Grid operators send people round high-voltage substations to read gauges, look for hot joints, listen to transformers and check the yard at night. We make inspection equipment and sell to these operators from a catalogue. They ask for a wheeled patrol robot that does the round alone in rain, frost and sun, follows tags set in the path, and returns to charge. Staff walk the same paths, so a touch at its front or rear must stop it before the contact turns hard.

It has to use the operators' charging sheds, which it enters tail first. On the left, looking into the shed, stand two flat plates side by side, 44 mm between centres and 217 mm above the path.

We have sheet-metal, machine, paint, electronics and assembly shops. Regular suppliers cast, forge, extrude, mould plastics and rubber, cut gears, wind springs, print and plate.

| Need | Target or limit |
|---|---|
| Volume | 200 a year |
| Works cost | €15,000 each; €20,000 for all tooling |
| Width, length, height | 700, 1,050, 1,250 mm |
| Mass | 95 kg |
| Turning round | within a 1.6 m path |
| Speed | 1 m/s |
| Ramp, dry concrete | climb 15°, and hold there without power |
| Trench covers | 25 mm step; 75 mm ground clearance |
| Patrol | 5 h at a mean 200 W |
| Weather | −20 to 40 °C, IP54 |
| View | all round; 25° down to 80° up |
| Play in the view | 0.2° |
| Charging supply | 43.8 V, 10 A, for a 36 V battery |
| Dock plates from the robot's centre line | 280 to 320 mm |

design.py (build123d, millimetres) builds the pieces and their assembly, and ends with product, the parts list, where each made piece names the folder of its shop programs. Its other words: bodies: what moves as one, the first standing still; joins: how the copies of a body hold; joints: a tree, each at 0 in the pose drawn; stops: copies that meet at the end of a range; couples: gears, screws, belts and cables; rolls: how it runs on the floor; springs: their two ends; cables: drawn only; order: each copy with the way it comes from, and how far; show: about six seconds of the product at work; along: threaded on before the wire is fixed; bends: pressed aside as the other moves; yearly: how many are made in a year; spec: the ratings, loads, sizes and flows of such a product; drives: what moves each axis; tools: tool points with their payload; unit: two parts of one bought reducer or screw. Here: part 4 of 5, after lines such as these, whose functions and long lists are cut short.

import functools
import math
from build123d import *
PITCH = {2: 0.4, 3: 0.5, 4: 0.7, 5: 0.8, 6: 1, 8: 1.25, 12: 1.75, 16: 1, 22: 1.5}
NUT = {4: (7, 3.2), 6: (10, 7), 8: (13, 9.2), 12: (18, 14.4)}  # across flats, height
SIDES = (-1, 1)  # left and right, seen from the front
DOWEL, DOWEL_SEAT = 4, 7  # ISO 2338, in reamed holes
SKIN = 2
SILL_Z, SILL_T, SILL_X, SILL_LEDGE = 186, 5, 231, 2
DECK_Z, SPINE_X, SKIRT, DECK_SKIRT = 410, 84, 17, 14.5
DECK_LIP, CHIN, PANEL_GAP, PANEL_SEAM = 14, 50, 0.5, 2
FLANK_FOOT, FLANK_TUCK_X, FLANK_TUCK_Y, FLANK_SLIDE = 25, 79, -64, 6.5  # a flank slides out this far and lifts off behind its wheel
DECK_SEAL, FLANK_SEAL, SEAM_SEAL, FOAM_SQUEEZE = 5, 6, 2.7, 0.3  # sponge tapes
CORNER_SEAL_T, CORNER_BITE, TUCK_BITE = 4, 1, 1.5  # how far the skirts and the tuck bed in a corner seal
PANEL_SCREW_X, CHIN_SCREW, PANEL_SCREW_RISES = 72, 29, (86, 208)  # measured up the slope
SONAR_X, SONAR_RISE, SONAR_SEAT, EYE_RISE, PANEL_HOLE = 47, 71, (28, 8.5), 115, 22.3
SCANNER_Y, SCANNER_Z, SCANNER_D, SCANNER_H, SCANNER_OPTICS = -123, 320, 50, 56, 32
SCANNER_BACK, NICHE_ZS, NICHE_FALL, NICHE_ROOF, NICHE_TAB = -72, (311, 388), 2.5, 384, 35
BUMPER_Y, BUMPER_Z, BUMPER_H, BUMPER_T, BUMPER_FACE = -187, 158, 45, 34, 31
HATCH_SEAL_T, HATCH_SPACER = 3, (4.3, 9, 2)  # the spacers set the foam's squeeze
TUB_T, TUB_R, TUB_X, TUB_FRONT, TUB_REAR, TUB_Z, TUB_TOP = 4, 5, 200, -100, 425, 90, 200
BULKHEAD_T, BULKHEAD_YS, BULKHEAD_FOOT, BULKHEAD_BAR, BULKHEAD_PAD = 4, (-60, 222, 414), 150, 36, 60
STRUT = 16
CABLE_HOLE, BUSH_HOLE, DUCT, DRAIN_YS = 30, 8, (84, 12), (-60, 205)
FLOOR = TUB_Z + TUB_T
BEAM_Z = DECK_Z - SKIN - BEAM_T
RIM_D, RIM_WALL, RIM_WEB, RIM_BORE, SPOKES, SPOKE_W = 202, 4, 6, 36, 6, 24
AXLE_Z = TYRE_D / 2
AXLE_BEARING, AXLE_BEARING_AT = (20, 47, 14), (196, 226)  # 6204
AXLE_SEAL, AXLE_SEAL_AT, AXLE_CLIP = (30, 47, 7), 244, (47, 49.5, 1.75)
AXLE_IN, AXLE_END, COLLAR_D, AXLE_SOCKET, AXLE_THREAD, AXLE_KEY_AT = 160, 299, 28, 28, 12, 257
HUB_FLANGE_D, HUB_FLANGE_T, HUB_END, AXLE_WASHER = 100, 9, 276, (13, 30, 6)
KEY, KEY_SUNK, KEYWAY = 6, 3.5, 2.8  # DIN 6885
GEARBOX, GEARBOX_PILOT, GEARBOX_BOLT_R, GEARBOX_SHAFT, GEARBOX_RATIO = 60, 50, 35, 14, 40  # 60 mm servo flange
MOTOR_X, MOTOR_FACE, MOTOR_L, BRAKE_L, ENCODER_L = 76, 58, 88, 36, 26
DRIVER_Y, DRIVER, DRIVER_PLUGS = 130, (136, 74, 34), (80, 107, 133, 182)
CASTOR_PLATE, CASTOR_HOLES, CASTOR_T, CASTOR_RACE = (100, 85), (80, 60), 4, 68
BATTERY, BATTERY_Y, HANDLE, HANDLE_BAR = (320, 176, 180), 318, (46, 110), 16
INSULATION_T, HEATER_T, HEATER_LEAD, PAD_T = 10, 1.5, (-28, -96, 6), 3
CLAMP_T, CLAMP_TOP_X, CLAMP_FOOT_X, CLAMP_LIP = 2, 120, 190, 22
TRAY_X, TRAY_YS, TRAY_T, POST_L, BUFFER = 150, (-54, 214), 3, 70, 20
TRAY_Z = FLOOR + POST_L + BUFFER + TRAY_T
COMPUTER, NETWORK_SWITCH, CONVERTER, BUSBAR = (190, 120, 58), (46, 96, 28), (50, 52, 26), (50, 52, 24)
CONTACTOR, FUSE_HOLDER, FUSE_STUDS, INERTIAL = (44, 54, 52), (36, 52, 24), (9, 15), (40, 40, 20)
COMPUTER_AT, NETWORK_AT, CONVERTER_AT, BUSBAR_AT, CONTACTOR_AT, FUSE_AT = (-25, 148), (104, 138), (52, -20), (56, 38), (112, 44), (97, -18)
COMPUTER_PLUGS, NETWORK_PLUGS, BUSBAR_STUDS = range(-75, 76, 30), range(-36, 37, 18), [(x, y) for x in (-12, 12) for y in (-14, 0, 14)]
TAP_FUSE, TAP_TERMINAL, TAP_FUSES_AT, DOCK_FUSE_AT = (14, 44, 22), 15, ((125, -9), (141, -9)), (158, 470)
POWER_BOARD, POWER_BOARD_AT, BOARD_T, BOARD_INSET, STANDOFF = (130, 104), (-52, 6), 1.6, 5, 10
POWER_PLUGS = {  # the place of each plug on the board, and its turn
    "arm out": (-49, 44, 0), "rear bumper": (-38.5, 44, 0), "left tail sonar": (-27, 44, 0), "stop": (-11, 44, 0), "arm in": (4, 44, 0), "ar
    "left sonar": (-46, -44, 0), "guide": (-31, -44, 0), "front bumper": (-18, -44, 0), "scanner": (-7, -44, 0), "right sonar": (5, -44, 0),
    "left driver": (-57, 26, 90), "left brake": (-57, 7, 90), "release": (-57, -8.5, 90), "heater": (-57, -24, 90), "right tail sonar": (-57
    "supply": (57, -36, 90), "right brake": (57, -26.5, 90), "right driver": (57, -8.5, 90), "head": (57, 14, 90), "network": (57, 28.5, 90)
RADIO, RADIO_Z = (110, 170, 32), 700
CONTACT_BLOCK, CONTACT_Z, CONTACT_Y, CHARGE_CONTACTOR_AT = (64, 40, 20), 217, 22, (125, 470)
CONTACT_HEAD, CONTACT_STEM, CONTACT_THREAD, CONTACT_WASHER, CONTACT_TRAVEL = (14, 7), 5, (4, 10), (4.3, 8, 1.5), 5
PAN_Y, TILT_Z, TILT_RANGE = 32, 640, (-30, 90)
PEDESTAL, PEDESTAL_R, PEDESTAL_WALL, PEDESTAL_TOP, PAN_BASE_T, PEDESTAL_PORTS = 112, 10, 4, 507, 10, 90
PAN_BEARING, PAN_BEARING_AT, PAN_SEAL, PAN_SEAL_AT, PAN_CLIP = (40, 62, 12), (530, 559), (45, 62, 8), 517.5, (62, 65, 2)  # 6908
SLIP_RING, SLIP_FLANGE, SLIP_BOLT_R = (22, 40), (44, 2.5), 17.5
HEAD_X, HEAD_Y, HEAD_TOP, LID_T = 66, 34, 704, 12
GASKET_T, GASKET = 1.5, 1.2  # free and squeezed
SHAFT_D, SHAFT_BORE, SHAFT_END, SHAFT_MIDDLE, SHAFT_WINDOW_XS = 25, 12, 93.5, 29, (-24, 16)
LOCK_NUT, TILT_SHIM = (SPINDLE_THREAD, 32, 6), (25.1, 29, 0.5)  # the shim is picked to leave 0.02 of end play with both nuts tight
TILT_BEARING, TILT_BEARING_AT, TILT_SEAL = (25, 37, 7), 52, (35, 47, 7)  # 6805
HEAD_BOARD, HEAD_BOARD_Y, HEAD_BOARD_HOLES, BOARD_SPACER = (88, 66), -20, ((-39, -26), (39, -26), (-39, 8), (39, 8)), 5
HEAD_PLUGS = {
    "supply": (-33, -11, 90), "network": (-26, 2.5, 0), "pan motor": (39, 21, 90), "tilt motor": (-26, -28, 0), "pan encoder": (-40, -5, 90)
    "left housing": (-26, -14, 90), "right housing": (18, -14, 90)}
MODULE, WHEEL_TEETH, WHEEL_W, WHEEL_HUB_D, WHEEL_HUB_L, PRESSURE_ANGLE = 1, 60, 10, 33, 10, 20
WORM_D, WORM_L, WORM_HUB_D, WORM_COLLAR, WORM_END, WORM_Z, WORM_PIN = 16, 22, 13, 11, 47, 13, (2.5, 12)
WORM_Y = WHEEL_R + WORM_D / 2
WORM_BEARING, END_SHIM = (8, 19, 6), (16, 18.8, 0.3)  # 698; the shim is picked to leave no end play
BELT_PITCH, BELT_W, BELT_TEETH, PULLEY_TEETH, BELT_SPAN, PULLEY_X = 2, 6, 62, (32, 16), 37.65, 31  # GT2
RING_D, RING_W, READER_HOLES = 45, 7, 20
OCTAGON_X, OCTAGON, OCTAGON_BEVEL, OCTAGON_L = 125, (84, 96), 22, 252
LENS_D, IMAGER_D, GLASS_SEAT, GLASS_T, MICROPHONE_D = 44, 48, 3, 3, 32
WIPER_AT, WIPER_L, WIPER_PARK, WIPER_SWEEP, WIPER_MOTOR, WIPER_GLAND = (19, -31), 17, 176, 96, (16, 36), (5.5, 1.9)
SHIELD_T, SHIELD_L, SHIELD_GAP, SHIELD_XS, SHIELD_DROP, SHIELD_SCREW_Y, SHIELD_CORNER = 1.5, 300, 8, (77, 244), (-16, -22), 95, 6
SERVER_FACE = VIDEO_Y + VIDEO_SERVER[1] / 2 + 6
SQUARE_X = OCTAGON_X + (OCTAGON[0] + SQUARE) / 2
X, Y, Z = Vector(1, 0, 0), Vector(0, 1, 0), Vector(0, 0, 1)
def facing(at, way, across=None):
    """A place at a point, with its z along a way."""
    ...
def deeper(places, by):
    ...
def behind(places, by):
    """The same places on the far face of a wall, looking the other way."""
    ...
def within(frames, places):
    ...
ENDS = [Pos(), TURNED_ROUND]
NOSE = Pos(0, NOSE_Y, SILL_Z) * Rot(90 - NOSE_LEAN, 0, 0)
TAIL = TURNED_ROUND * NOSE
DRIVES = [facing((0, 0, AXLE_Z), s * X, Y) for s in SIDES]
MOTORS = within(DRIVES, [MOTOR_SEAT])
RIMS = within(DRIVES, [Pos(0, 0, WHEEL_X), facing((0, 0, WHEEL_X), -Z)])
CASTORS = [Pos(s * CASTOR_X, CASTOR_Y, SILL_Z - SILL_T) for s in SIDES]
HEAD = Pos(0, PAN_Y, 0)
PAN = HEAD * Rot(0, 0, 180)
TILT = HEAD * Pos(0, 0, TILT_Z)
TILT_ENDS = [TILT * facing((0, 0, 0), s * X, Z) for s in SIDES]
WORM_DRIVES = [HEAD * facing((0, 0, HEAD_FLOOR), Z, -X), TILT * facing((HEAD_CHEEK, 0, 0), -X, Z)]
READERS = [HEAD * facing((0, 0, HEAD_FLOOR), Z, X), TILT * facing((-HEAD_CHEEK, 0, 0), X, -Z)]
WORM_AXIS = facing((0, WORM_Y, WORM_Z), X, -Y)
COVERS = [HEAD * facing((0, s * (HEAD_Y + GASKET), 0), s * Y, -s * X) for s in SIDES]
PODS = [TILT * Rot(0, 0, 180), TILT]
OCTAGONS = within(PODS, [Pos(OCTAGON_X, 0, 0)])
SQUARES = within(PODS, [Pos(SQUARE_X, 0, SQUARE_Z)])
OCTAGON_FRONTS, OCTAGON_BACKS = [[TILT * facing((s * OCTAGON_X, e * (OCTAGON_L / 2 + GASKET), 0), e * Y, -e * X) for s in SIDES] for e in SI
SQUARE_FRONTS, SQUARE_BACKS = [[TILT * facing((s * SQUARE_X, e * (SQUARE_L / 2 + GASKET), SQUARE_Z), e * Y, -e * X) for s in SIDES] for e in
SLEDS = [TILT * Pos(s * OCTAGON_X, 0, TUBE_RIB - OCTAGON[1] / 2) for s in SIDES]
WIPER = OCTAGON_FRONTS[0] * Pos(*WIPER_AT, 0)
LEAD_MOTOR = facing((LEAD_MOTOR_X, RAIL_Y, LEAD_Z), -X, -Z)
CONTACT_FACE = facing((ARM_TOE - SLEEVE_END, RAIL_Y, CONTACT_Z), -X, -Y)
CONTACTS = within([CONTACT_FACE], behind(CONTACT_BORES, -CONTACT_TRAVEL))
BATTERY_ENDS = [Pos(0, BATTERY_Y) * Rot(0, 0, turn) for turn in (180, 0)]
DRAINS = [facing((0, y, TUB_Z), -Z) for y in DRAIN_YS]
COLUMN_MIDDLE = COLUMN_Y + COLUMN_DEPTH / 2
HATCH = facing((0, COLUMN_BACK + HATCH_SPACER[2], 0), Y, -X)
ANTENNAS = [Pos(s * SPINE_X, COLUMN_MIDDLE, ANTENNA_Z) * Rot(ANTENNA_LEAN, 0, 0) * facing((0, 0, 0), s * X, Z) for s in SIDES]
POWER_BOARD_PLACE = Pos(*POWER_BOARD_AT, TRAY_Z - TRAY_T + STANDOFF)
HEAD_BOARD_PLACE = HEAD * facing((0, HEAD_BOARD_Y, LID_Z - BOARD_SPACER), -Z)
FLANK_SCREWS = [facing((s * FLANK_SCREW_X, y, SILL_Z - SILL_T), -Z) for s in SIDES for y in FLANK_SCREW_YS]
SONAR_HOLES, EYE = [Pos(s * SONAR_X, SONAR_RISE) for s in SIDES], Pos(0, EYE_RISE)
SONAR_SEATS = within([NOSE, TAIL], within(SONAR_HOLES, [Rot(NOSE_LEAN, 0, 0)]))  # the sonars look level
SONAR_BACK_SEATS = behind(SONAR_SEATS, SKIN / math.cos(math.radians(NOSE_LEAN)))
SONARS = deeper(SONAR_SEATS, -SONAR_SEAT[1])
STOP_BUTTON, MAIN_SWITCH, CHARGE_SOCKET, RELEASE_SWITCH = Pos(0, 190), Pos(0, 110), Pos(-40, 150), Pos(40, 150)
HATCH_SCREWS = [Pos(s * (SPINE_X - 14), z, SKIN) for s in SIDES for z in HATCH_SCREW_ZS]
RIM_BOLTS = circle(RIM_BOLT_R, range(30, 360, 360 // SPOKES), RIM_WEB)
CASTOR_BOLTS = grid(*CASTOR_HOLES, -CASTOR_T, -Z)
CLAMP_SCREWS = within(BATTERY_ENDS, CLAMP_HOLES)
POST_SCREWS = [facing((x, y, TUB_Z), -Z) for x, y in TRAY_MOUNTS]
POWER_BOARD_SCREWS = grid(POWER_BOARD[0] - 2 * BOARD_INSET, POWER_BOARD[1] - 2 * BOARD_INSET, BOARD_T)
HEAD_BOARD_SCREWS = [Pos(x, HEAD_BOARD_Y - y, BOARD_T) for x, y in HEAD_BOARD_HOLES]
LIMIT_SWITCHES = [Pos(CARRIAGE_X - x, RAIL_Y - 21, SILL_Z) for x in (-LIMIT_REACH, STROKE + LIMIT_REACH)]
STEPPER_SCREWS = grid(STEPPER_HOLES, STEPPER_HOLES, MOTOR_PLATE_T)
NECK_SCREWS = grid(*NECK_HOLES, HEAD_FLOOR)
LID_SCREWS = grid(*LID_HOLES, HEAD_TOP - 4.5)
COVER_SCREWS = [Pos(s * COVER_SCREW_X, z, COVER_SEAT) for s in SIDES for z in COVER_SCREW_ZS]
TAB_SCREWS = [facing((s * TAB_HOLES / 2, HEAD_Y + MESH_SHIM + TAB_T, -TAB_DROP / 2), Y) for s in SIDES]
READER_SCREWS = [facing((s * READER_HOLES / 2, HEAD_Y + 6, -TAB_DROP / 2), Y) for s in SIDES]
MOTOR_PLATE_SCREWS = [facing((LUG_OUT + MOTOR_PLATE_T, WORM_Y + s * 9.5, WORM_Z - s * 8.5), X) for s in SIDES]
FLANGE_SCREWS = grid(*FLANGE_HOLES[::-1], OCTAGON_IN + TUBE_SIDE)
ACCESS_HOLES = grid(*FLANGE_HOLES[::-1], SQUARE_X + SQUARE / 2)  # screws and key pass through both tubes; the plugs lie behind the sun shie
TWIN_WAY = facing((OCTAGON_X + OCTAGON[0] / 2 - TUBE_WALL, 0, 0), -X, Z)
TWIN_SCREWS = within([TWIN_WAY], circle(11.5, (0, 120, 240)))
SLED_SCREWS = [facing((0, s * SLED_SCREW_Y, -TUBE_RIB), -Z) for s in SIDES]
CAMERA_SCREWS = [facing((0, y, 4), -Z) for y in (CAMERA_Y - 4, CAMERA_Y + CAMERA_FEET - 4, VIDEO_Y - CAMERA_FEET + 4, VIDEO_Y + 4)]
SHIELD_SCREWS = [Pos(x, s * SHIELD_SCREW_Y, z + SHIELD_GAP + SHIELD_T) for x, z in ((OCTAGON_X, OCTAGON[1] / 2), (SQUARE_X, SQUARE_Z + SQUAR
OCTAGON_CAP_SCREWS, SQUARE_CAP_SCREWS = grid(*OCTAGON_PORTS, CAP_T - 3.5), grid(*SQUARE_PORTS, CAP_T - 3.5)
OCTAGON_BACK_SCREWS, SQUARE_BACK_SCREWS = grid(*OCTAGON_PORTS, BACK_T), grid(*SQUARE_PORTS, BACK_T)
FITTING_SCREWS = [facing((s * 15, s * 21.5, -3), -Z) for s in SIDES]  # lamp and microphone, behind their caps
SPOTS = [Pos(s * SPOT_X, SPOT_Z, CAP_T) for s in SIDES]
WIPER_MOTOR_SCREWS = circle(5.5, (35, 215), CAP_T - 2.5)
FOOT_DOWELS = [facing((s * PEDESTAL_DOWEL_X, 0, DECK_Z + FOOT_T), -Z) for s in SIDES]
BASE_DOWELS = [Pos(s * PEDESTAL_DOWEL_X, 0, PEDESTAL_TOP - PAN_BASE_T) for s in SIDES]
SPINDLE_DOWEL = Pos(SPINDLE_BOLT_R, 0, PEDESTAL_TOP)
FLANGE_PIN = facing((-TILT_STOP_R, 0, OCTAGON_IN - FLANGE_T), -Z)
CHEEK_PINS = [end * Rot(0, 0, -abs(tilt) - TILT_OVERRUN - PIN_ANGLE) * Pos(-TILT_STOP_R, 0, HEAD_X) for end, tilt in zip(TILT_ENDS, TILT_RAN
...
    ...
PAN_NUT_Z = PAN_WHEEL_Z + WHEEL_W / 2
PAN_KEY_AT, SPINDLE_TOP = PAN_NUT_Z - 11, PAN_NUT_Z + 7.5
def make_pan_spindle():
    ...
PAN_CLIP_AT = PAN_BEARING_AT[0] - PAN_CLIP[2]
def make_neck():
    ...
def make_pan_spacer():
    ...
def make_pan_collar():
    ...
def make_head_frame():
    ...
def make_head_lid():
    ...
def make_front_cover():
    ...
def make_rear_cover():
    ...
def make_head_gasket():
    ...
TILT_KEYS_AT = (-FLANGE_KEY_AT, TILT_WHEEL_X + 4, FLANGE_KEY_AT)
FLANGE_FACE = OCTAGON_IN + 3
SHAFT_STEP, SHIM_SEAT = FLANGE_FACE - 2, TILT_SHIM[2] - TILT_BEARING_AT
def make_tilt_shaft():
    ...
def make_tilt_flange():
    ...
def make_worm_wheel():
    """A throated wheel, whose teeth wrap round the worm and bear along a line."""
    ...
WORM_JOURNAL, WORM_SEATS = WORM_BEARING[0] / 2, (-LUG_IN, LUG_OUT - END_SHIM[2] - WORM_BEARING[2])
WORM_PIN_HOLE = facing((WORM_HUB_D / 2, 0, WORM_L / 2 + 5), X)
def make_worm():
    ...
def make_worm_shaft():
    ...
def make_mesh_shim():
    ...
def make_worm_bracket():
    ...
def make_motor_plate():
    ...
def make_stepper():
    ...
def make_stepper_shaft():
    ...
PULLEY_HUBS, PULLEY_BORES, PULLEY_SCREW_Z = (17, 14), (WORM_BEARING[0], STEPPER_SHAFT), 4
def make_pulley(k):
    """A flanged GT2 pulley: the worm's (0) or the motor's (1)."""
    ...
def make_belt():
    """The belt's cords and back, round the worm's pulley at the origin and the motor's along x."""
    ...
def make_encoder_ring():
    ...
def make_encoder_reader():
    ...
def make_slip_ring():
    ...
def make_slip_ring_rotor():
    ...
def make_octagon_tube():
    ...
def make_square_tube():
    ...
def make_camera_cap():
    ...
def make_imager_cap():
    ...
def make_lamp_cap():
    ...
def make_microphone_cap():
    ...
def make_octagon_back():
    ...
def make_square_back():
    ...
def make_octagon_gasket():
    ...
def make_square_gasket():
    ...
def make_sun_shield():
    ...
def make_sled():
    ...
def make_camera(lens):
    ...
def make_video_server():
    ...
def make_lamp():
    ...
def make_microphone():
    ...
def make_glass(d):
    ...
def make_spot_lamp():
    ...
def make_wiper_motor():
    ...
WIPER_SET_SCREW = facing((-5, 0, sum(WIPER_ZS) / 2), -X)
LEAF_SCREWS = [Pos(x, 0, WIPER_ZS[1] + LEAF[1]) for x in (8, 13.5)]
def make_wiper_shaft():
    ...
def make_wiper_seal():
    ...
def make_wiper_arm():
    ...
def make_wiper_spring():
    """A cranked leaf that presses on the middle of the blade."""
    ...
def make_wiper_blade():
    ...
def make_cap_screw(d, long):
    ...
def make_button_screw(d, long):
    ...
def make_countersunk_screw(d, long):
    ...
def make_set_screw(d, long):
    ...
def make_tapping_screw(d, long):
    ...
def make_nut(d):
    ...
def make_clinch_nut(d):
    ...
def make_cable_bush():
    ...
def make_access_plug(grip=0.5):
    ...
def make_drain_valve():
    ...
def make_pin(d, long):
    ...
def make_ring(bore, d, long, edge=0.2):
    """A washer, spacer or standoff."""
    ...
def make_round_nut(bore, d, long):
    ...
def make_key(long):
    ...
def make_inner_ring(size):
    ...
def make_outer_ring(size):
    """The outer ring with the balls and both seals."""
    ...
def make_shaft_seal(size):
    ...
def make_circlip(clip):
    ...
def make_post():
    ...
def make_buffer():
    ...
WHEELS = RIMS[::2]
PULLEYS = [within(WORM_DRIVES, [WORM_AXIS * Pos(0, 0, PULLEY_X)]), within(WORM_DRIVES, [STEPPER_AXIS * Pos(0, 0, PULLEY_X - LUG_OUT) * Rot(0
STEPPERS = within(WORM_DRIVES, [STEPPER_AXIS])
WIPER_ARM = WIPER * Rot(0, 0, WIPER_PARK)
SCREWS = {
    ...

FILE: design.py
    "Neck screw": ("ISO4762", 5, 25, within([HEAD], NECK_SCREWS)),
    "Lid screw": ("ISO4762", 4, 16, within([HEAD], LID_SCREWS)),
    "Head board screw": ("ISO4762", 3, 12, within([HEAD_BOARD_PLACE], HEAD_BOARD_SCREWS)),
    "Cover screw": ("ISO4762", 5, 90, within(COVERS[1:], COVER_SCREWS)),
    "Bracket screw": ("ISO4762", 4, 16, within(WORM_DRIVES, TAB_SCREWS)),
    "Reader screw": ("ISO4762", 3, 10, within(READERS, READER_SCREWS)),
    "Motor plate screw": ("ISO4762", 3, 10, within(WORM_DRIVES, MOTOR_PLATE_SCREWS)),
    "Stepper screw": ("ISO4762", 3, 6, within(STEPPERS, STEPPER_SCREWS)),

    "Worm pulley screw": ("ISO4026", 3, 5, within(PULLEYS[0], [facing((PULLEY_HUBS[0] / 2, 0, PULLEY_SCREW_Z), X)])),
    "Motor pulley screw": ("ISO4026", 3, 5, within(PULLEYS[1], [facing((PULLEY_HUBS[1] / 2, 0, PULLEY_SCREW_Z), X)])),
    "Flange screw": ("ISO4762", 4, 16, within(TILT_ENDS, FLANGE_SCREWS)),
    "Twin screw": ("ISO4762", 4, 8, within(PODS, TWIN_SCREWS)),
    "Sled screw": ("ISO7380", 4, 16, within(SLEDS, SLED_SCREWS)),
    "Camera screw": ("ISO4762", 3, 12, within(SLEDS, CAMERA_SCREWS)),
    "Shield screw": ("ISO7380", 4, 16, within(PODS, SHIELD_SCREWS)),
    "Front cap screw": ("ISO4762", 3, 16, [p for o, s in zip(OCTAGON_FRONTS, SQUARE_FRONTS) for p in within([o], OCTAGON_CAP_SCREWS) + within([s], SQUARE_CAP_SCREWS)]),
    "Back screw": ("ISO4762", 3, 12, [p for o, s in zip(OCTAGON_BACKS, SQUARE_BACKS) for p in within([o], OCTAGON_BACK_SCREWS) + within([s], SQUARE_BACK_SCREWS)]),
    "Fitting screw": ("ISO4762", 3, 6, within(SQUARE_FRONTS, FITTING_SCREWS)),
    "Wiper motor screw": ("ISO4762", 2, 10, within([WIPER], WIPER_MOTOR_SCREWS)),
    "Wiper set screw": ("ISO4026", 2, 4, [WIPER_ARM * WIPER_SET_SCREW]),
    "Wiper spring screw": ("ISO4762", 2, 5, within([WIPER_ARM], LEAF_SCREWS)),
}
SCREW_FORMS = {"ISO4762": make_cap_screw, "ISO7380": make_button_screw, "ISO10642": make_countersunk_screw, "ISO4026": make_set_screw, "TAPPING": make_tapping_screw}


def screws(name):
    standard, d, long, places = SCREWS[name]
    return placed(SCREW_FORMS[standard](d, long), places)


def placed(piece, places):
    return [place * piece for place in places]


def raised(frames, *heights):
    return within(frames, [Pos(0, 0, z) for z in heights])


def keys(frames, d, z):
    return within(frames, [facing((d / 2 - KEY_SUNK, 0, z), X, Z)])


if __name__ == "__main__":
    worm_seats = within(WORM_DRIVES, raised([WORM_AXIS], WORM_SEATS[0] - WORM_BEARING[2], WORM_SEATS[1]))
    panel_nuts = deeper(SONAR_BACK_SEATS, -SONAR_SEAT[1]) + behind([NOSE * EYE] + within([TAIL], [STOP_BUTTON, CHARGE_SOCKET, RELEASE_SWITCH]), SKIN) + [TAIL * MAIN_SWITCH]
    assembly = Compound(children=[
        Pos() * make_tub(),  # Tub-1
        Pos() * make_sill_plate(),  # Sill plate-1
        *placed(make_bulkhead(), [facing((0, y, 0), -Y) for y in BULKHEAD_YS]),  # Bulkhead
        *placed(make_strut(), within([NOSE, TAIL], [Pos(s * PANEL_SCREW_X, 0, -SKIN - STRUT / 2) for s in SIDES])),  # Strut
        Pos() * make_beam(),  # Beam-1
        *placed(make_bumper_carrier(), ENDS),  # Bumper carrier
        Pos() * make_skid_bar(),  # Skid bar-1
        *placed(make_bumper_switch(), ENDS),  # Bumper switch
        *placed(make_bumper(), ENDS),  # Bumper
        *placed(make_cable_bush(), BUMPER_LEADS + within(PODS, [TWIN_WAY])),  # Cable bush
        *placed(make_drain_valve(), DRAINS),  # Drain valve
        Pos() * make_left_flank(),  # Left flank-1
        Pos() * make_right_flank(),  # Right flank-1
        *placed(make_clinch_nut(5), behind(FLANK_SCREWS, SILL_T + SKIN)),  # Flank nut
        *placed(make_deck_seal(), [Pos(s * (FLANK_TUCK_X + DECK_SEAL / 2), 0) for s in SIDES]),  # Deck seal
        *placed(make_flank_seal(), [Pos(s * (SPINE_X + FLANK_SEAL * (0.5 - FOAM_SQUEEZE)), 0) * end for s in SIDES for end in ENDS]),  # Flank seal
        Pos() * make_arm_seal(),  # Arm seal-1
        Pos() * make_deck(),  # Deck-1
        *placed(make_chin_panel(), [NOSE, TAIL]),  # Chin panel
        NOSE * make_nose_panel(),  # Nose panel-1
        TAIL * make_tail_panel(),  # Tail panel-1
        *placed(make_seam_seal(), within([NOSE, TAIL], [Pos(0, PANEL_RISES[1])])),  # Seam seal
        *placed(make_chin_seal(), within([NOSE, TAIL], [Pos(0, CHIN)])),  # Chin seal
        *placed(make_corner_seal(), within(ENDS, [Pos(s * (SPINE_X - CORNER_SEAL_T / 2), 0) for s in SIDES])),  # Corner seal
        Pos() * make_scanner_hood(),  # Scanner hood-1
        Pos() * make_scanner_hanger(),  # Scanner hanger-1
        Pos() * make_niche_roof(),  # Niche roof-1
        NOSE * make_niche_seal(),  # Niche seal-1
        Pos() * make_scanner(),  # Scanner-1
        Pos(0, SCANNER_Y, SCANNER_Z) * make_scanner_optics(),  # Scanner optics-1
        *placed(make_sonar_seat(), SONAR_SEATS + SONAR_BACK_SEATS),  # Sonar seat
        *placed(make_sonar(), SONARS),  # Sonar
        NOSE * EYE * make_navigation_camera(),  # Navigation camera-1
        TAIL * STOP_BUTTON * make_stop_button(),  # Stop button-1
        TAIL * MAIN_SWITCH * make_main_switch(),  # Main switch-1
        TAIL * CHARGE_SOCKET * make_charge_socket(),  # Charge socket-1
        TAIL * RELEASE_SWITCH * make_release_switch(),  # Release switch-1
        *placed(make_round_nut(22, 28, 5), panel_nuts),  # Panel nut
        Pos() * make_guide_sensor(),  # Guide sensor-1
        Pos() * make_column(),  # Column-1
        Pos() * make_column_foot(),  # Column foot-1
        Pos() * make_column_cap(),  # Column cap-1
        HATCH * Pos(0, 0, -HATCH_SPACER[2] - SKIN) * make_column_lintel(),  # Column lintel-1
        *placed(make_clinch_nut(4), within([HATCH], behind(HATCH_SCREWS, 2 * SKIN + HATCH_SPACER[2]))),  # Hatch nut
        *placed(make_ring(*HATCH_SPACER), within([HATCH], behind(HATCH_SCREWS, SKIN))),  # Hatch spacer
        HATCH * make_hatch_seal(),  # Hatch seal-1
        HATCH * make_column_hatch(),  # Column hatch-1
        HATCH * make_radio(),  # Radio-1
        *placed(make_antenna(), ANTENNAS),  # Antenna
        *placed(make_round_nut(16, 20, 4), behind(ANTENNAS, SKIN)),  # Antenna nut
        *placed(make_hub_housing(), DRIVES),  # Hub housing
        *placed(make_outer_ring(AXLE_BEARING), raised(DRIVES, *AXLE_BEARING_AT)),  # Axle bearing outer
        *placed(make_inner_ring(AXLE_BEARING), raised(DRIVES, *AXLE_BEARING_AT)),  # Axle bearing inner
        *placed(make_axle_spacer(), DRIVES),  # Axle spacer
        *placed(make_circlip(AXLE_CLIP), raised(DRIVES, AXLE_CLIP_AT)),  # Axle circlip
        *placed(make_shaft_seal(AXLE_SEAL), behind(raised(DRIVES, AXLE_SEAL_AT + AXLE_SEAL[2]), 0)),  # Axle seal
        *placed(make_axle(), DRIVES),  # Axle
        *placed(make_key(25), keys(DRIVES, 2 * JOURNAL, AXLE_KEY_AT)),  # Axle key
        *placed(make_wheel_hub(), DRIVES),  # Wheel hub
        *placed(make_ring(*AXLE_WASHER), raised(DRIVES, HUB_END)),  # Axle washer
        *placed(make_nut(AXLE_THREAD), raised(DRIVES, HUB_END + AXLE_WASHER[2])),  # Axle nut
        *placed(make_rim_half(), RIMS),  # Rim half
        *placed(make_tyre(), WHEELS),  # Tyre
        *placed(make_nut(6), within(WHEELS, behind(RIM_BOLTS, 2 * RIM_WEB))),  # Rim nut
        *placed(make_gearbox(), DRIVES),  # Gearbox
        *placed(make_gearbox_output(), DRIVES),  # Gearbox output
        *placed(make_gearbox_input(), MOTORS),  # Gearbox input
        *placed(make_wheel_motor(), MOTORS),  # Wheel motor
        *placed(make_wheel_rotor(), MOTORS),  # Wheel rotor
        *placed(make_wheel_brake(), MOTORS),  # Wheel brake
        *placed(make_wheel_encoder(), MOTORS),  # Wheel encoder
        *placed(make_wheel_driver(), DRIVES),  # Wheel driver
        *placed(make_castor_plate(), CASTORS),  # Castor plate
        *placed(make_castor_fork(), CASTORS),  # Castor fork
        *placed(make_castor_wheel(), within(CASTORS, [facing(CASTOR_AXLE, X)])),  # Castor wheel
        *placed(make_nut(8), within(CASTORS, behind(CASTOR_BOLTS, CASTOR_T + SILL_T))),  # Castor nut
        Pos(0, BATTERY_Y, FLOOR) * make_battery_insulation(),  # Battery insulation-1
        Pos(0, BATTERY_Y, HEATER_Z) * make_battery_heater(),  # Battery heater-1
        Pos(0, BATTERY_Y, BATTERY_Z) * make_battery(),  # Battery-1
        *placed(make_battery_pad(), raised(BATTERY_ENDS, CLAMP_TOP - CLAMP_T - PAD_T)),  # Battery pad
        *placed(make_battery_clamp(), BATTERY_ENDS),  # Battery clamp
        *placed(make_clinch_nut(6), behind(CLAMP_SCREWS, TUB_T + CLAMP_T)),  # Clamp nut
        Pos(0, 0, FLOOR) * make_inertial_unit(),  # Inertial unit-1
        *placed(make_post(), behind(POST_SCREWS, TUB_T)),  # Tray post
        *placed(make_buffer(), behind(POST_SCREWS, TUB_T + POST_L)),  # Tray buffer
        Pos() * make_tray(),  # Tray-1
        Pos(*COMPUTER_AT, TRAY_Z) * make_computer(),  # Computer-1
        Pos(*NETWORK_AT, TRAY_Z) * make_network_switch(),  # Network switch-1
        Pos(*CONVERTER_AT, TRAY_Z) * make_converter(),  # Converter-1
        Pos(*BUSBAR_AT, TRAY_Z) * make_busbar(),  # Busbar-1
        *placed(make_contactor(), [Pos(*CONTACTOR_AT, TRAY_Z), Pos(*CHARGE_CONTACTOR_AT, SILL_Z)]),  # Contactor
        Pos(*FUSE_AT, TRAY_Z) * make_fuse_holder(),  # Main fuse-1
        *placed(make_tap_fuse(), [Pos(*at, TRAY_Z) for at in TAP_FUSES_AT] + [Pos(*DOCK_FUSE_AT, SILL_Z)]),  # Tap fuse
        *placed(make_ring(3, 4.2, STANDOFF, 0.1), within([POWER_BOARD_PLACE], deeper(POWER_BOARD_SCREWS, BOARD_T + STANDOFF))),  # Standoff
        POWER_BOARD_PLACE * make_power_board(),  # Power board-1
        Pos() * make_rail(),  # Rail-1
        Pos() * make_carriage(),  # Carriage-1
        *placed(make_limit_switch(), LIMIT_SWITCHES),  # Limit switch
        Pos() * make_lead_bracket(),  # Lead bracket-1
        LEAD_MOTOR * make_stepper(),  # Lead motor-1
        LEAD_MOTOR * make_lead_screw(),  # Lead screw-1
        LEAD_MOTOR * make_lead_nut(),  # Lead nut-1
        Pos() * make_charge_arm(),  # Charge arm-1
        CONTACT_FACE * make_contact_block(),  # Contact block-1
        CONTACT_FACE * make_arm_sleeve(),  # Arm sleeve-1
        *placed(make_contact(), CONTACTS),  # Contact
        *placed(make_contact_spring(), raised(CONTACTS, CONTACT_HEAD[1])),  # Contact spring
        *placed(make_ring(*CONTACT_WASHER), raised(CONTACTS, CONTACT_L)),  # Contact washer
        *placed(make_nut(4), raised(raised(CONTACTS, CONTACT_L + CONTACT_WASHER[2]), 0, NUT[4][1])),  # Contact nut
        HEAD * make_pedestal_foot(),  # Pedestal foot-1
        HEAD * make_pedestal(),  # Pedestal-1
        HEAD * make_pan_base(),  # Pan base-1
        *placed(make_pin(DOWEL, 24), deeper(within([HEAD], FOOT_DOWELS), DOWEL_SEAT)),  # Foot dowel
        *placed(make_pin(DOWEL, 12), deeper(within([HEAD], BASE_DOWELS + [SPINDLE_DOWEL]), DOWEL_SEAT)),  # Base dowel
        PAN * make_pan_spindle(),  # Pan spindle-1
        PAN * make_slip_ring(),  # Slip ring-1
        PAN * make_slip_ring_rotor(),  # Slip ring rotor-1
        HEAD * make_neck(),  # Neck-1
        *placed(make_outer_ring(PAN_BEARING), raised([HEAD], *PAN_BEARING_AT)),  # Pan bearing outer
        *placed(make_inner_ring(PAN_BEARING), raised([HEAD], *PAN_BEARING_AT)),  # Pan bearing inner
        HEAD * make_pan_spacer(),  # Pan spacer-1
        HEAD * Pos(0, 0, PAN_CLIP_AT) * make_circlip(PAN_CLIP),  # Pan circlip-1
        HEAD * Pos(0, 0, PAN_SEAL_AT) * make_shaft_seal(PAN_SEAL),  # Pan seal-1
        HEAD * make_pan_collar(),  # Pan collar-1
        HEAD * Pos(0, 0, PAN_NUT_Z) * make_round_nut(*LOCK_NUT),  # Pan nut-1
        HEAD * make_head_frame(),  # Head frame-1
        HEAD * make_head_lid(),  # Head lid-1
        HEAD_BOARD_PLACE * make_head_board(),  # Head board-1
        *placed(make_ring(3.2, 6, BOARD_SPACER), within([HEAD_BOARD_PLACE], deeper(HEAD_BOARD_SCREWS, BOARD_T + BOARD_SPACER))),  # Board spacer
        *placed(make_head_gasket(), COVERS),  # Head gasket
        COVERS[0] * make_front_cover(),  # Front cover-1
        COVERS[1] * make_rear_cover(),  # Rear cover-1
        *placed(make_worm_wheel(), raised(WORM_DRIVES, WORM_Z)),  # Worm wheel
        *placed(make_key(14), keys([PAN], SHAFT_D, PAN_KEY_AT) + [place for z in TILT_KEYS_AT for place in keys(TILT_ENDS[1:], SHAFT_D, z)]),  # Head key
        *placed(make_worm_bracket(), WORM_DRIVES),  # Worm bracket
        *placed(make_mesh_shim(), WORM_DRIVES),  # Mesh shim
        *placed(make_ring(*END_SHIM, 0.05), raised(worm_seats[1::2], WORM_BEARING[2])),  # End shim
        *placed(make_outer_ring(WORM_BEARING), worm_seats),  # Worm bearing outer
        *placed(make_inner_ring(WORM_BEARING), worm_seats),  # Worm bearing inner
        *placed(make_worm(), within(WORM_DRIVES, [WORM_AXIS])),  # Worm
        *placed(make_worm_shaft(), within(WORM_DRIVES, [WORM_AXIS])),  # Worm shaft
        *placed(make_pin(*WORM_PIN), within(WORM_DRIVES, deeper([WORM_AXIS * WORM_PIN_HOLE], (WORM_HUB_D + WORM_PIN[1]) / 2))),  # Worm pin
        *placed(make_motor_plate(), WORM_DRIVES),  # Motor plate
        *placed(make_stepper(), STEPPERS),  # Head motor
        *placed(make_stepper_shaft(), within(STEPPERS, [Rot(0, 0, 90)])),  # Head motor shaft
        *placed(make_pulley(0), PULLEYS[0]),  # Worm pulley
        *placed(make_pulley(1), PULLEYS[1]),  # Motor pulley
        *placed(make_belt(), within(WORM_DRIVES, [facing((PULLEY_X + 11.5, WORM_Y, WORM_Z), X, Z)])),  # Belt
        *placed(make_encoder_ring(), READERS),  # Encoder ring
        *placed(make_encoder_reader(), READERS),  # Encoder reader
        TILT_ENDS[1] * make_tilt_shaft(),  # Tilt shaft-1
        *placed(make_outer_ring(TILT_BEARING), raised(TILT_ENDS, TILT_BEARING_AT)),  # Tilt bearing outer
        *placed(make_inner_ring(TILT_BEARING), raised(TILT_ENDS, TILT_BEARING_AT)),  # Tilt bearing inner
        *placed(make_shaft_seal(TILT_SEAL), behind(raised(TILT_ENDS, HEAD_X), 0)),  # Tilt seal
        TILT_ENDS[0] * Pos(0, 0, -SHIM_SEAT) * make_ring(*TILT_SHIM, 0.05),  # Tilt shim-1
        *placed(make_tilt_flange(), TILT_ENDS),  # Tilt flange
        *placed(make_round_nut(*LOCK_NUT), raised(TILT_ENDS, FLANGE_FACE)),  # Tilt nut
        *placed(make_pin(DOWEL, 12), deeper(CHEEK_PINS + within(TILT_ENDS, [FLANGE_PIN]), DOWEL_SEAT)),  # Tilt stop pin
        *placed(make_octagon_tube(), OCTAGONS),  # Octagon tube
        *placed(make_square_tube(), SQUARES),  # Square tube
        *placed(make_access_plug(), within(TILT_ENDS, ACCESS_HOLES)),  # Access plug
        *placed(make_octagon_gasket(), OCTAGON_FRONTS + OCTAGON_BACKS),  # Octagon gasket
        *placed(make_square_gasket(), SQUARE_FRONTS + SQUARE_BACKS),  # Square gasket
        OCTAGON_FRONTS[0] * make_camera_cap(),  # Camera cap-1
        OCTAGON_FRONTS[1] * make_imager_cap(),  # Imager cap-1
        SQUARE_FRONTS[0] * make_lamp_cap(),  # Lamp cap-1
        SQUARE_FRONTS[1] * make_microphone_cap(),  # Microphone cap-1
        *placed(make_octagon_back(), OCTAGON_BACKS),  # Octagon back
        *placed(make_square_back(), SQUARE_BACKS),  # Square back
        *placed(make_glass(LENS_D), [OCTAGON_FRONTS[0], SQUARE_FRONTS[0]]),  # Glass window
        OCTAGON_FRONTS[1] * make_glass(IMAGER_D),  # Germanium window-1
        *placed(make_spot_lamp(), within(OCTAGON_FRONTS[:1], SPOTS)),  # Spot lamp
        SQUARE_FRONTS[0] * make_lamp(),  # Lamp-1
        SQUARE_FRONTS[1] * make_microphone(),  # Microphone-1
        *placed(make_sled(), SLEDS),  # Sled
        SLEDS[0] * make_camera(LENS_D),  # Zoom camera-1
        SLEDS[1] * make_camera(IMAGER_D),  # Thermal imager-1
        *placed(make_video_server(), SLEDS),  # Video server
        WIPER * make_wiper_motor(),  # Wiper motor-1
        WIPER * Pos(0, 0, WIPER_GLAND[1] / 2) * make_wiper_seal(),  # Wiper seal-1
        WIPER_ARM * make_wiper_shaft(),  # Wiper shaft-1
        WIPER_ARM * make_wiper_arm(),  # Wiper arm-1
        WIPER_ARM * make_wiper_spring(),  # Wiper spring-1
        WIPER_ARM * make_wiper_blade(),  # Wiper blade-1
        *placed(make_ring(4.3, 10, SHIELD_GAP), within(PODS, deeper(SHIELD_SCREWS, SHIELD_T + SHIELD_GAP))),  # Shield spacer
        *placed(make_sun_shield(), PODS),  # Sun shield
        *screws("Flank screw"),  # Flank screw
        *screws("Deck screw"),  # Deck screw
        *screws("Panel screw"),  # Panel screw
        *screws("Hood screw"),  # Hood screw
        *screws("Scanner screw"),  # Scanner screw
        *screws("Hanger screw"),  # Hanger screw
        *screws("Column screw"),  # Column screw
        *screws("Hatch screw"),  # Hatch screw
        *screws("Radio screw"),  # Radio screw
        *screws("Housing screw"),  # Housing screw
        *screws("Gearbox screw"),  # Gearbox screw
        *screws("Motor screw"),  # Motor screw
        *screws("Coupling screw"),  # Coupling screw
        *screws("Driver screw"),  # Driver screw
        *screws("Rim bolt"),  # Rim bolt
        *screws("Wheel bolt"),  # Wheel bolt
        *screws("Castor bolt"),  # Castor bolt
        *screws("Clamp screw"),  # Clamp screw
        *screws("Post screw"),  # Post screw
        *screws("Tray screw"),  # Tray screw
        *screws("Inertial unit screw"),  # Inertial unit screw
        *screws("Guide screw"),  # Guide screw
        *screws("Unit screw"),  # Unit screw
        *screws("Power board screw"),  # Power board screw
        *screws("Rail screw"),  # Rail screw
        *screws("Stop screw"),  # Stop screw
        *screws("Limit switch screw"),  # Limit switch screw
        *screws("Lead bracket screw"),  # Lead bracket screw
        *screws("Lead motor screw"),  # Lead motor screw
        *screws("Arm screw"),  # Arm screw
        *screws("Lead nut screw"),  # Lead nut screw
        *screws("Block screw"),  # Block screw
        *screws("Contactor screw"),  # Contactor screw
        *screws("Foot screw"),  # Foot screw
        *screws("Pedestal screw"),  # Pedestal screw
        *screws("Pan base screw"),  # Pan base screw
        *screws("Spindle screw"),  # Spindle screw
        *screws("Slip ring screw"),  # Slip ring screw
        *screws("Neck screw"),  # Neck screw
        *screws("Lid screw"),  # Lid screw
        *screws("Head board screw"),  # Head board screw
        *screws("Cover screw"),  # Cover screw
        *screws("Bracket screw"),  # Bracket screw
        *screws("Reader screw"),  # Reader screw
        *screws("Motor plate screw"),  # Motor plate screw
        *screws("Stepper screw"),  # Stepper screw
        *screws("Worm pulley screw"),  # Worm pulley screw
        *screws("Motor pulley screw"),  # Motor pulley screw
        *screws("Flange screw"),  # Flange screw
        *screws("Twin screw"),  # Twin screw
        *screws("Sled screw"),  # Sled screw
        *screws("Camera screw"),  # Camera screw
        *screws("Shield screw"),  # Shield screw
        *screws("Front cap screw"),  # Front cap screw
        *screws("Back screw"),  # Back screw
        *screws("Fitting screw"),  # Fitting screw
        *screws("Wiper motor screw"),  # Wiper motor screw
        *screws("Wiper set screw"),  # Wiper set screw
        *screws("Wiper spring screw"),  # Wiper spring screw
    ])


# ================================================================ product
def made(folder, material, finish, **more):
    return {"folder": folder, "material": material, "finish": finish, **more}


def bought(name, material, finish, grams, threads=(), **more):
    return {"bought": name, "material": material, "finish": finish, "grams": grams, **({"threads": list(threads)} if threads else {}), **more}


def threads(places, d, depth, male=False):
    return [{"male": male, "d": d, "pitch": PITCH[d], "from": list(place.position), "to": list(deeper([place], depth)[0].position)} for place in places]


def copies(name, first, last=None):
    return [f"{name}-{k}" for k in range(first, (last or first) + 1)]


def one(k, *names):
    """Copy k of each of these pieces."""
    return [f"{name}-{k}" for name in names]


def share(name, k=1, of=1):
    """The k-th of so many equal shares of a screw's copies."""
    count = len(SCREWS[name][3]) // of
    return copies(name, (k - 1) * count + 1, k * count)


def put(what, way, travel):
    return {"put": what, "from": list(way), "travel": travel}


def carried(what, *path):
    return {"put": what, "path": [list(move) for move in path]}


def screw_place(copy):
    name, _, number = copy.rpartition("-")
    return SCREWS[name][3][int(number) - 1]


def driven(name, k=1, of=1, travel=0, then=()):
    """Steps that drive these screws home, each along its own axis; then is the way on from there to the open."""
    ways, travel = {}, travel or SCREWS[name][2] + 12
    for copy in share(name, k, of):
        ways.setdefault(tuple(round(v, 4) + 0.0 for v in Plane(screw_place(copy)).z_dir), []).append(copy)
    return [carried(what, Vector(way) * travel, *then) if then else put(what, way, travel) for way, what in ways.items()]


def group(name, steps, way=None, travel=0, path=()):
    return [{"group": name, "steps": steps}, carried([f"@{name}"], *path) if path else put([f"@{name}"], way, travel)]


def first(*what):
    return {"put": list(what)}


def bearing(name, k):
    return one(k, f"{name} bearing outer", f"{name} bearing inner")


def hub_steps(k, out):
    return group(f"hub {k}", [
        first(f"Hub housing-{k}"), put(bearing("Axle", 2 * k - 1), out, 60), put(one(k, "Axle spacer"), out, 45), put(bearing("Axle", 2 * k), out, 30),
        put(one(k, "Axle circlip"), out, 15), put(one(k, "Axle"), -out, 145), carried(one(k, "Axle key"), Y * 4, out * 60), put(one(k, "Axle seal"), out, 60)], path=[-out * 104, Z * 120, out * 260]) + driven("Housing screw", k, 2)


def motor_steps(k, out):
    return group(f"gear motor {k}", [
        first(*one(k, "Gearbox", "Gearbox output", "Gearbox input")), put(one(k, "Wheel motor", "Wheel rotor", "Wheel brake", "Wheel encoder"), Y, 35), *driven("Motor screw", k, 2),
        *driven("Coupling screw", k, 2, travel=45)], path=[-out * 32, Z * 100, out * 260]) + driven("Gearbox screw", k, 2)


def flank_seals(k):
    return one(k, "Deck seal") + copies("Flank seal", 2 * k - 1, 2 * k) + ["Arm seal-1"] * (k == 1)


def flank_steps(k, out):
    top, *inner = flank_seals(k)
    return group(f"flank {k}", [first(f"{HANDS[k].title()} flank-1"), put(copies("Flank nut", 4 * k - 3, 4 * k), Z, 8), put([top], Z, 10), put(inner, -out, 170)],
                 path=[out * FLANK_SLIDE, Z * 120, out * 200])

def wheel_steps(k, out):
    return [put(one(k, "Wheel hub"), out, 60), put(one(k, "Axle washer"), out, 25), put(one(k, "Axle nut"), out, 25),
            *group(f"wheel {k}", [first(f"Rim half-{2 * k}"), put(one(k, "Tyre"), out, 60), put(one(2 * k - 1, "Rim half"), out, 35), *driven("Rim bolt", k, 2),
                                  put(copies("Rim nut", SPOKES * (k - 1) + 1, SPOKES * k), -out, 25)], out, 70), *driven("Wheel bolt", k, 2)]


def worm_steps(k):
    along, out = Plane(WORM_DRIVES[k - 1]).x_dir, Plane(WORM_DRIVES[k - 1]).y_dir
    return [put(one(k, "Mesh shim"), out, 30)] + group(f"worm drive {k}", [
        first(f"Worm bracket-{k}"),
        *group(f"worm {k}", [first(f"Worm shaft-{k}"), put(one(k, "Worm"), along, 60), put(one(k, "Worm pin"), -out, 15),
                             put(bearing("Worm", 2 * k - 1), -along, 10), put(bearing("Worm", 2 * k), along, 30)], along, 56),
        put(one(k, "End shim"), along, 25), put(one(k, "Motor plate"), along, 25), *driven("Motor plate screw", k, 2), put(one(k, "Head motor", "Head motor shaft"), -along, 25), *driven("Stepper screw", k, 2),
        # The endless belt is laid round both loose pulleys, between their flanges, and the three slide on together while the motor stands slack.
        *group(f"belt {k}", [first(*one(k, "Worm pulley", "Motor pulley")), {"put": one(k, "Belt"), "in_place": "wound"}], along, 20),
        *driven("Worm pulley screw", k, 2), *driven("Motor pulley screw", k, 2),
    ], out, 30) + driven("Bracket screw", k, 2)


def flange_steps(k, out):
    return group(f"flange {k}", [first(f"Tilt flange-{k}"), put(one(k + 2, "Tilt stop pin"), -out, 25)], out, 40) + [put(one(k, "Tilt nut"), out, 15)]


def sonar_steps(k, out):
    """The two sonars of the nose (1) or the tail (2)."""
    return [put(copies("Sonar seat", 2 * k - 1, 2 * k), out, 30), put(copies("Sonar", 2 * k - 1, 2 * k), out, 50),
            put(copies("Sonar seat", 2 * k + 3, 2 * k + 4), -out, 50), put(copies("Panel nut", 2 * k - 1, 2 * k), -out, 50)]


def pod_steps(k, out):
    optics, front, side = (("Zoom camera-1", "Camera cap-1", "Lamp cap-1"), ("Thermal imager-1", "Imager cap-1", "Microphone cap-1"))[k - 1]
    fronts = [[put(["Glass window-1"], -Y, 6), put(copies("Spot lamp", 1, 2), -Y, 20), put(["Wiper seal-1"], Y, 22), put(one(1, "Wiper motor", "Wiper shaft"), Y, 24), *driven("Wiper motor screw"),
               *group("wiper", [first("Wiper arm-1"), put(["Wiper spring-1"], -Y, 8), *driven("Wiper spring screw"), put(["Wiper blade-1"], Y, 5)], -Y, 12), *driven("Wiper set screw")],
              [put(["Germanium window-1"], -Y, 6)]]
    sides = [[put(["Glass window-2"], -Y, 6), put(["Lamp-1"], Y, 10)], [put(["Microphone-1"], Y, 14)]]
    return group(f"housings {k}", [
        first(f"Octagon tube-{k}"), put(one(k, "Square tube"), out, 10), *driven("Twin screw", k, 2), put(one(k + 2, "Cable bush"), -out, 100),
        *group(f"sled {k}", [first(f"Sled-{k}"), put([optics, f"Video server-{k}"], Z, 10), *driven("Camera screw", k, 2)], Y, 260), *driven("Sled screw", k, 2),
        put(one(k, "Octagon gasket", "Square gasket"), -Y, 20),
        *group(f"side cap {k}", [first(side), *sides[k - 1], *driven("Fitting screw", k, 2)], -Y, 60), *group(f"front cap {k}", [first(front), *fronts[k - 1]], -Y, 50),
        *driven("Front cap screw", k, 2)], out, 30) + [
        *driven("Flange screw", k, 2, travel=170), put(copies("Access plug", 4 * k - 3, 4 * k), out, 15),
        # The lead from the shaft is drawn to the open back, where all the leads are plugged into the video server.
        put(one(k + 2, "Octagon gasket", "Square gasket"), Y, 20), put(one(k, "Octagon back", "Square back"), Y, 20), *driven("Back screw", k, 2),
        put(copies("Shield spacer", 4 * k - 3, 4 * k), Z, 20), put(one(k, "Sun shield"), Z, 90), *driven("Shield screw", k, 2)]


def spin(name, on, place, **more):
    return {"name": name, "type": "hinge", "on": on, "moves": name, "at": list(place.position), "axis": list(Plane(place).z_dir), **more}


def wheel_body(k):
    return (one(k, "Axle", "Axle spacer", "Axle key", "Wheel hub", "Axle washer", "Axle nut", "Tyre", "Gearbox output") + copies("Axle bearing inner", 2 * k - 1, 2 * k)
            + copies("Rim half", 2 * k - 1, 2 * k) + copies("Rim nut", SPOKES * (k - 1) + 1, SPOKES * k) + share("Rim bolt", k, 2) + share("Wheel bolt", k, 2))


HANDS, AXES, POLES = {1: "left", 2: "right"}, {1: "pan", 2: "tilt"}, {1: "plus contact", 2: "minus contact"}
OUTWARD = {1: -X, 2: X}
BEDDED = [("Pedestal foot", "Deck"), ("Pedestal", "Pedestal foot"), ("Pan base", "Pedestal"), ("Pan spindle", "Pan base"), ("Head frame", "Neck"), ("Head lid", "Head frame"),
          ("Microphone", "Microphone cap"), ("Column foot", "Deck"), ("Scanner hood", "Nose panel"), ("Scanner", "Scanner hanger"), ("Wiper motor", "Camera cap")]
NOSE_OUT, TAIL_OUT = Plane(NOSE).z_dir, Plane(TAIL).z_dir
SHEET, BAR, PROFILE, STAINLESS, EPDM = "aluminium 5052-H32", "aluminium 6061-T6", "aluminium 6063-T6", "stainless steel 303", "rubber EPDM"
WHITE, TURQUOISE, FRAME_GREY, ANODISED = "#f1f1ee paint", "#35b4cf paint", "#2b2d30 paint", "aluminium"
REDUCER = "right-angle planetary gearbox 60 mm, 40:1, 44 N m rated, 70 N m peak"
SERVO = "brushless servo motor 60 mm, 36 V 400 W 3000 rpm 1.27 N m, with 24 V spring brake of 0.64 N m and 2500-line encoder"
NEMA = "NEMA stepper motor 17, 42 x 40, D shaft 5, 0.42 N m, 1.7 A"
LEAD_UNIT = "NEMA 17 stepper motor 42 x 40, 1.7 A, with lead screw Tr8 x 2 x 150 and flanged nut"
CASTOR = "swivel castor, top plate 100 x 85, 150 x 40 rubber, 120 kg"
GUIDE_RAIL = "miniature profile rail 12 x 145 with carriage"
SCANNER = "laser scanner 270 degrees 30 m 25 Hz, 24 V 4 W, IP67"
SLIP = "capsule slip ring 22 mm, 24 circuits of 2 A, with Ethernet"
ENCODER = f"magnetic encoder ring and reader {RING_D}, bore {WHEEL_HUB_D}, absolute 18 bit, 5 V"
WIPER_UNIT = "planetary gear motor 16 mm, 12 V 30 rpm 0.15 N m, with encoder and shaft seal"

# Supply. The battery gives 36 V, 50 Ah; a 40 A fuse and the main switch stand in its plus lead, and all minus leads meet on the busbar.
#   36 V switched, 28 A rated, 40 A peak: the first contactor to both wheel drivers by 4 mm2, and from them by 1.5 mm2 to the motors (14 A rated, 20 A peak each); each encoder has its own lead.
#     The power board charges the drivers through 47 ohms before it closes the contactor, gives up if their voltage hasn't risen in 0.5 s, and reads the mirror contacts of both contactors.
#     Both taps leave the contactor's studs in 4 mm2, each to a 0.2 A time-lag fuse beside it, and reach the board by a plug of their own. A shorted link draws 0.7 A and blows them;
#     the most that they carry for good, 0.3 A, puts 4.2 W into the 5 W resistor. A third fuse guards the tap that reads the dock's voltage.
#   24 V, 10 A: converter to the power board, and from its plugs to the computer, network switch, scanner, radio, four sonars, guide sensor, the battery's heater (2.5 A), the arm's limit switches,
#     the drivers' logic and, by the slip ring, the head's board, encoders and housings (1.2 A, fuse 2 A). Camera and lamps hang on the left video server, imager and microphone on the right.
#   24 V switched, through both stop relays: the wheel brakes (0.6 A), the arm's stepper and, by two rings each way, the pan and tilt steppers and the wiper (1.8 A, fuse 3 A).
#     Pan and tilt run on DRV8825 modules, set to 1.5 A a winding.
#   CAN: it joins the computer, both wheel drivers, the guide sensor, both boards and the video servers; a TVS array clamps both lines where they enter a board, and 120 ohms on each board end the bus.
#   5 V: the computer's USB ports feed the navigation camera and the inertial unit; a serial port reads the battery's management system.
#   Stop: each of the button's two contacts feeds one stop relay and one safe-torque-off input of both drivers; the first also feeds the contactor's coil. Either one takes the power
#   Bumpers: each strip holds a relay in the first stop loop, so a touch stops both wheels and closes the brakes. At rest, the board's controller may bridge the strips to back straight off:
#     the bridging relay holds both drivers to 0.05 m/s and a third of their torque, and the pressed strip still bars its own way at their limit inputs.
#   Speed: 0.2 m/s in reverse and within 1 m of what the scanner or a sonar of nose or tail sees, and 15 degrees a second in any turn (0.19 m/s at the tail). The board's controller
#     reads both encoders from the drivers and drops the first stop relay and the contactor beyond these, whatever the computer asks. From 0.2 m/s, 60 ms of delay and the brakes take 17 of a strip's 18 mm.
#   Release: the button in the tail lifts both brakes for pushing only while it is held and the stop button is down; its third contact opens the first stop loop, so a stuck button bars driving.
#     With a flat battery, a charger or spare pack on the socket feeds the brakes.
#   Charging, 43.8 V 10 A: the socket goes straight to a 15 A fuse, the arm's contacts to the same fuse through the second contactor. The arm runs out until the power board reads
#     the dock's voltage on the contacts, anywhere in its stroke, and then 3 mm more; only then does the contactor close.
BEND = 3.2  # a cable's least radius, in diameters
LANE, DUCT_Z = 5.2, BEAM_Z - DUCT[1] / 2
RED, BLACK, GREY, BLUE, ORANGE = "red rubber", "black rubber", "grey rubber", "blue rubber", "orange rubber"


def cable(d, finish, *corners, body="chassis"):
    """A cable along these corners, each bent round; a body's name among them carries those that follow."""
    points = []
    for corner in corners:
        if isinstance(corner, str):
            body = corner
        elif not points or (Vector(corner) - points[-1][1]).length > 0.01:
            points.append((body, Vector(corner)))
    ways = [(b[1] - a[1]).normalized() for a, b in zip(points, points[1:])]
    through = [(*points[0], ways[0])]
    for (on, at), before, after in zip(points[1:], ways, ways[1:]):
        back = BEND * d * math.tan(math.radians(before.get_angle(after)) / 2)
        if back > 0.01:
            through += [(on, at - before * back, before), (on, at + after * back, after)]
    through.append((*points[-1], ways[-1]))
    return {"d": d, "finish": finish, "through": [[on, list(at), list(way)] for on, at, way in through]}


def run(d, finish, start, end, z, *plan):
    """A cable that rises from each end to the height z and runs there along the plan, which sets x or y in turn."""
    corners = [Vector(*start[-1][:2], z)]
    for leg in plan:
        corners.append(Vector(leg.get("x", corners[-1].X), leg.get("y", corners[-1].Y), z))
    return cable(d, finish, *start, *corners, (*end[-1][:2], z), *end[::-1])


def over_battery(lane, d, finish, start, z0, end, z1):
    """A cable to the tail. It rises from its ends to z0 and z1, and passes under the beam through both bulkheads, above the battery's way out."""
    duct = [((lane - (len(TAIL_LEADS) - 1) / 2) * LANE, y, DUCT_Z) for y in (BULKHEAD_YS[1] - 30, BULKHEAD_YS[2] + 20)]
    return cable(d, finish, *start, (*start[-1][:2], z0), *duct, (*end[-1][:2], z1), *end[::-1])


def led_out(place, long):
    return [tuple(place.position), tuple(deeper([place], -long)[0].position)]


def stud(at, high, x=0, y=0, base=TRAY_Z):
    return [(at[0] + x, at[1] + y, base + high)]


def board_plug(name):
    return [tuple((POWER_BOARD_PLACE * Pos(*POWER_PLUGS[name][:2], BOARD_T)).position)]


def head_plug(name):
    return tuple((HEAD_BOARD_PLACE * Pos(*HEAD_PLUGS[name][:2], BOARD_T)).position)


def computer_plug(k):
    return led_out(facing((COMPUTER_AT[0] + COMPUTER_PLUGS[k], COMPUTER_AT[1] - COMPUTER[1] / 2 - 8, TRAY_Z + 29), -Y), 16)


def network_plug(k):
    return stud(NETWORK_AT, NETWORK_SWITCH[2] + 8, y=NETWORK_PLUGS[k])


def minus(k):
    return stud(BUSBAR_AT, BUSBAR[2], *BUSBAR_STUDS[k])


def battery_plug(x):
    return led_out(facing((x, BATTERY_Y - BATTERY[1] / 2 - 4, BATTERY_Z + 131), -Y), 17)


def driver_plug(side, k, y=0):
    return side * (TUB_X - TUB_T - DRIVER[2] - 8), DRIVER_PLUGS[k] + y, AXLE_Z


def driver_supply(side, y):
    return led_out(facing(driver_plug(side, 0, y), -side * X), 20)


def driver_bus(side):
    return [driver_plug(side, 1), (side * 114, DRIVER_PLUGS[1], AXLE_Z), (side * 114, DRIVER_PLUGS[0], AXLE_Z)]


def drive_lead(d, finish, side, k, reach, y):
    """From a driver in a loop under its motor, to the plug on the far side."""
    a, b, low = Vector(driver_plug(side, k)), Vector(side * (MOTOR_X - reach), y, AXLE_Z), FLOOR + 5
    down, up = a - X * side * 28, b - X * side * 26
    return cable(d, finish, a, down, (down.X, down.Y, low), (up.X, up.Y, low), up, b)


def brake_plug(side):
    y = MOTOR_FACE + MOTOR_L + BRAKE_L / 2
    return [(side * (MOTOR_X - GEARBOX / 2 - 8), y, AXLE_Z), (side * 16, y, AXLE_Z), (side * 16, y, AXLE_Z + 24), (side * 16, TRAY_SLOTS[1].position.Y, AXLE_Z + 24)]


def fitting(end, place, long, x=0, lead=28):
    return led_out(behind([end * place * Pos(x, 0)], long)[0], lead)


def contact_lead(k, z):
    """To a ring lug between a contact's nuts: out at the height z, and back along the arm in a loop that rolls as the arm runs out."""
    x, y, low = raised(CONTACTS, CONTACT_L + CONTACT_THREAD[1])[k - 1].position
    return [(-140, y, z), (-25, y, z), POLES[k], (-25, y, low), (x, y, low)]


def in_head(d, finish, *corners, frame=HEAD, body="pan"):
    return cable(d, finish, *[c if isinstance(c, str) else (frame * Pos(c)).position for c in corners], body=body)


def in_housing(d, side, *corners):
    return in_head(d, BLACK, *[(side * (OCTAGON_X + x), y, z) for x, y, z in corners], frame=TILT, body="tilt")


def server_plug(x, z, socket=-8):
    """Past the video server at the height z, and round into a socket in its back."""
    return [(x, SERVER_FACE + 26, z), (x, SERVER_FACE + 26, socket), (x, SERVER_FACE, socket)]


def housing_lead(side, plug):
    """From the head board down to the tilt axis, where it stays at rest, and along the axis, where it twists by 60 degrees each way, to a video server."""
    top, x = Vector(head_plug(plug)), sum(SHAFT_WINDOW_XS) / 2 + side * 8
    inside = [(side * (OCTAGON_X + a), PAN_Y + y, TILT_Z + z) for a, y, z in [(-8, 0, 0), (-8, 16, 20), *server_plug(-8, 20)]]
    return cable(3, GREY, "pan", top, top - Z * 14, (x, PAN_Y, TILT_Z + 16), (x, PAN_Y, TILT_Z), "tilt", *inside)


def under_plug(name, z):
    """From the height z up into a plug of the head board, about the pan axis."""
    x, y, top = head_plug(name)
    return [(x, y - PAN_Y, z), (x, y - PAN_Y, top)]


FUSE_IN, FUSE_OUT = [stud(FUSE_AT, FUSE_HOLDER[2], FUSE_STUDS[0], s * FUSE_STUDS[1]) for s in SIDES]
CHARGE_FUSE = stud(FUSE_AT, FUSE_HOLDER[2], -FUSE_STUDS[0], -FUSE_STUDS[1])
CHARGE_IN, CHARGE_OUT = [functools.partial(stud, CHARGE_CONTACTOR_AT, CONTACTOR[2], s * 10, base=SILL_Z) for s in SIDES]
CONTACTOR_IN, CONTACTOR_OUT = [functools.partial(stud, CONTACTOR_AT, CONTACTOR[2], s * 10) for s in SIDES]
CONVERTER_OUT, CONVERTER_MINUS, CONVERTER_PLUS = [stud(CONVERTER_AT, CONVERTER[2] + 4, x) for x in (-11, 4, 12)]
CAP_FACE, SQUARE_OUT = -OCTAGON_L / 2 - GASKET, SQUARE_X - OCTAGON_X
ARM_IN, ARM_OUT = [led_out(place * facing((12, -3, 4), X - Y), 12) for place in LIMIT_SWITCHES]  # they rise ahead of the arm's sleeve
PACK_TAP, LINK_TAP = [[stud(at, TAP_FUSE[2], y=s * TAP_TERMINAL) for s in SIDES] for at in TAP_FUSES_AT]  # the fused terminal, then the one on the stud
DOCK_TAP = [stud(DOCK_FUSE_AT, TAP_FUSE[2], y=s * TAP_TERMINAL, base=SILL_Z) for s in SIDES]
SONAR_LEADS = [fitting(Pos(), place, 34, lead=20) for place in SONARS]
SCANNER_PLUGS = [led_out(facing((s * 8, SCANNER_BACK, SCANNER_Z + 18), Y), 15) for s in SIDES]
BUMPER_ENDS = [[tuple((end * Pos(30, y, BUMPER_Z)).position) for y in (BUMPER_Y, BUMPER_Y + 32)] + [tuple((end * Pos(30, y, 225)).position) for y in (BUMPER_Y + 32, -110)] for end in ENDS]
RADIO_PLUGS, SLIP_RING_LEADS = [[[(s * LANE / 2, y, z)] for s in SIDES] for y, z in ((COLUMN_MIDDLE, RADIO_Z - RADIO[1] / 2), (PAN_Y, PEDESTAL_TOP - 3 - SLIP_RING[1]))]
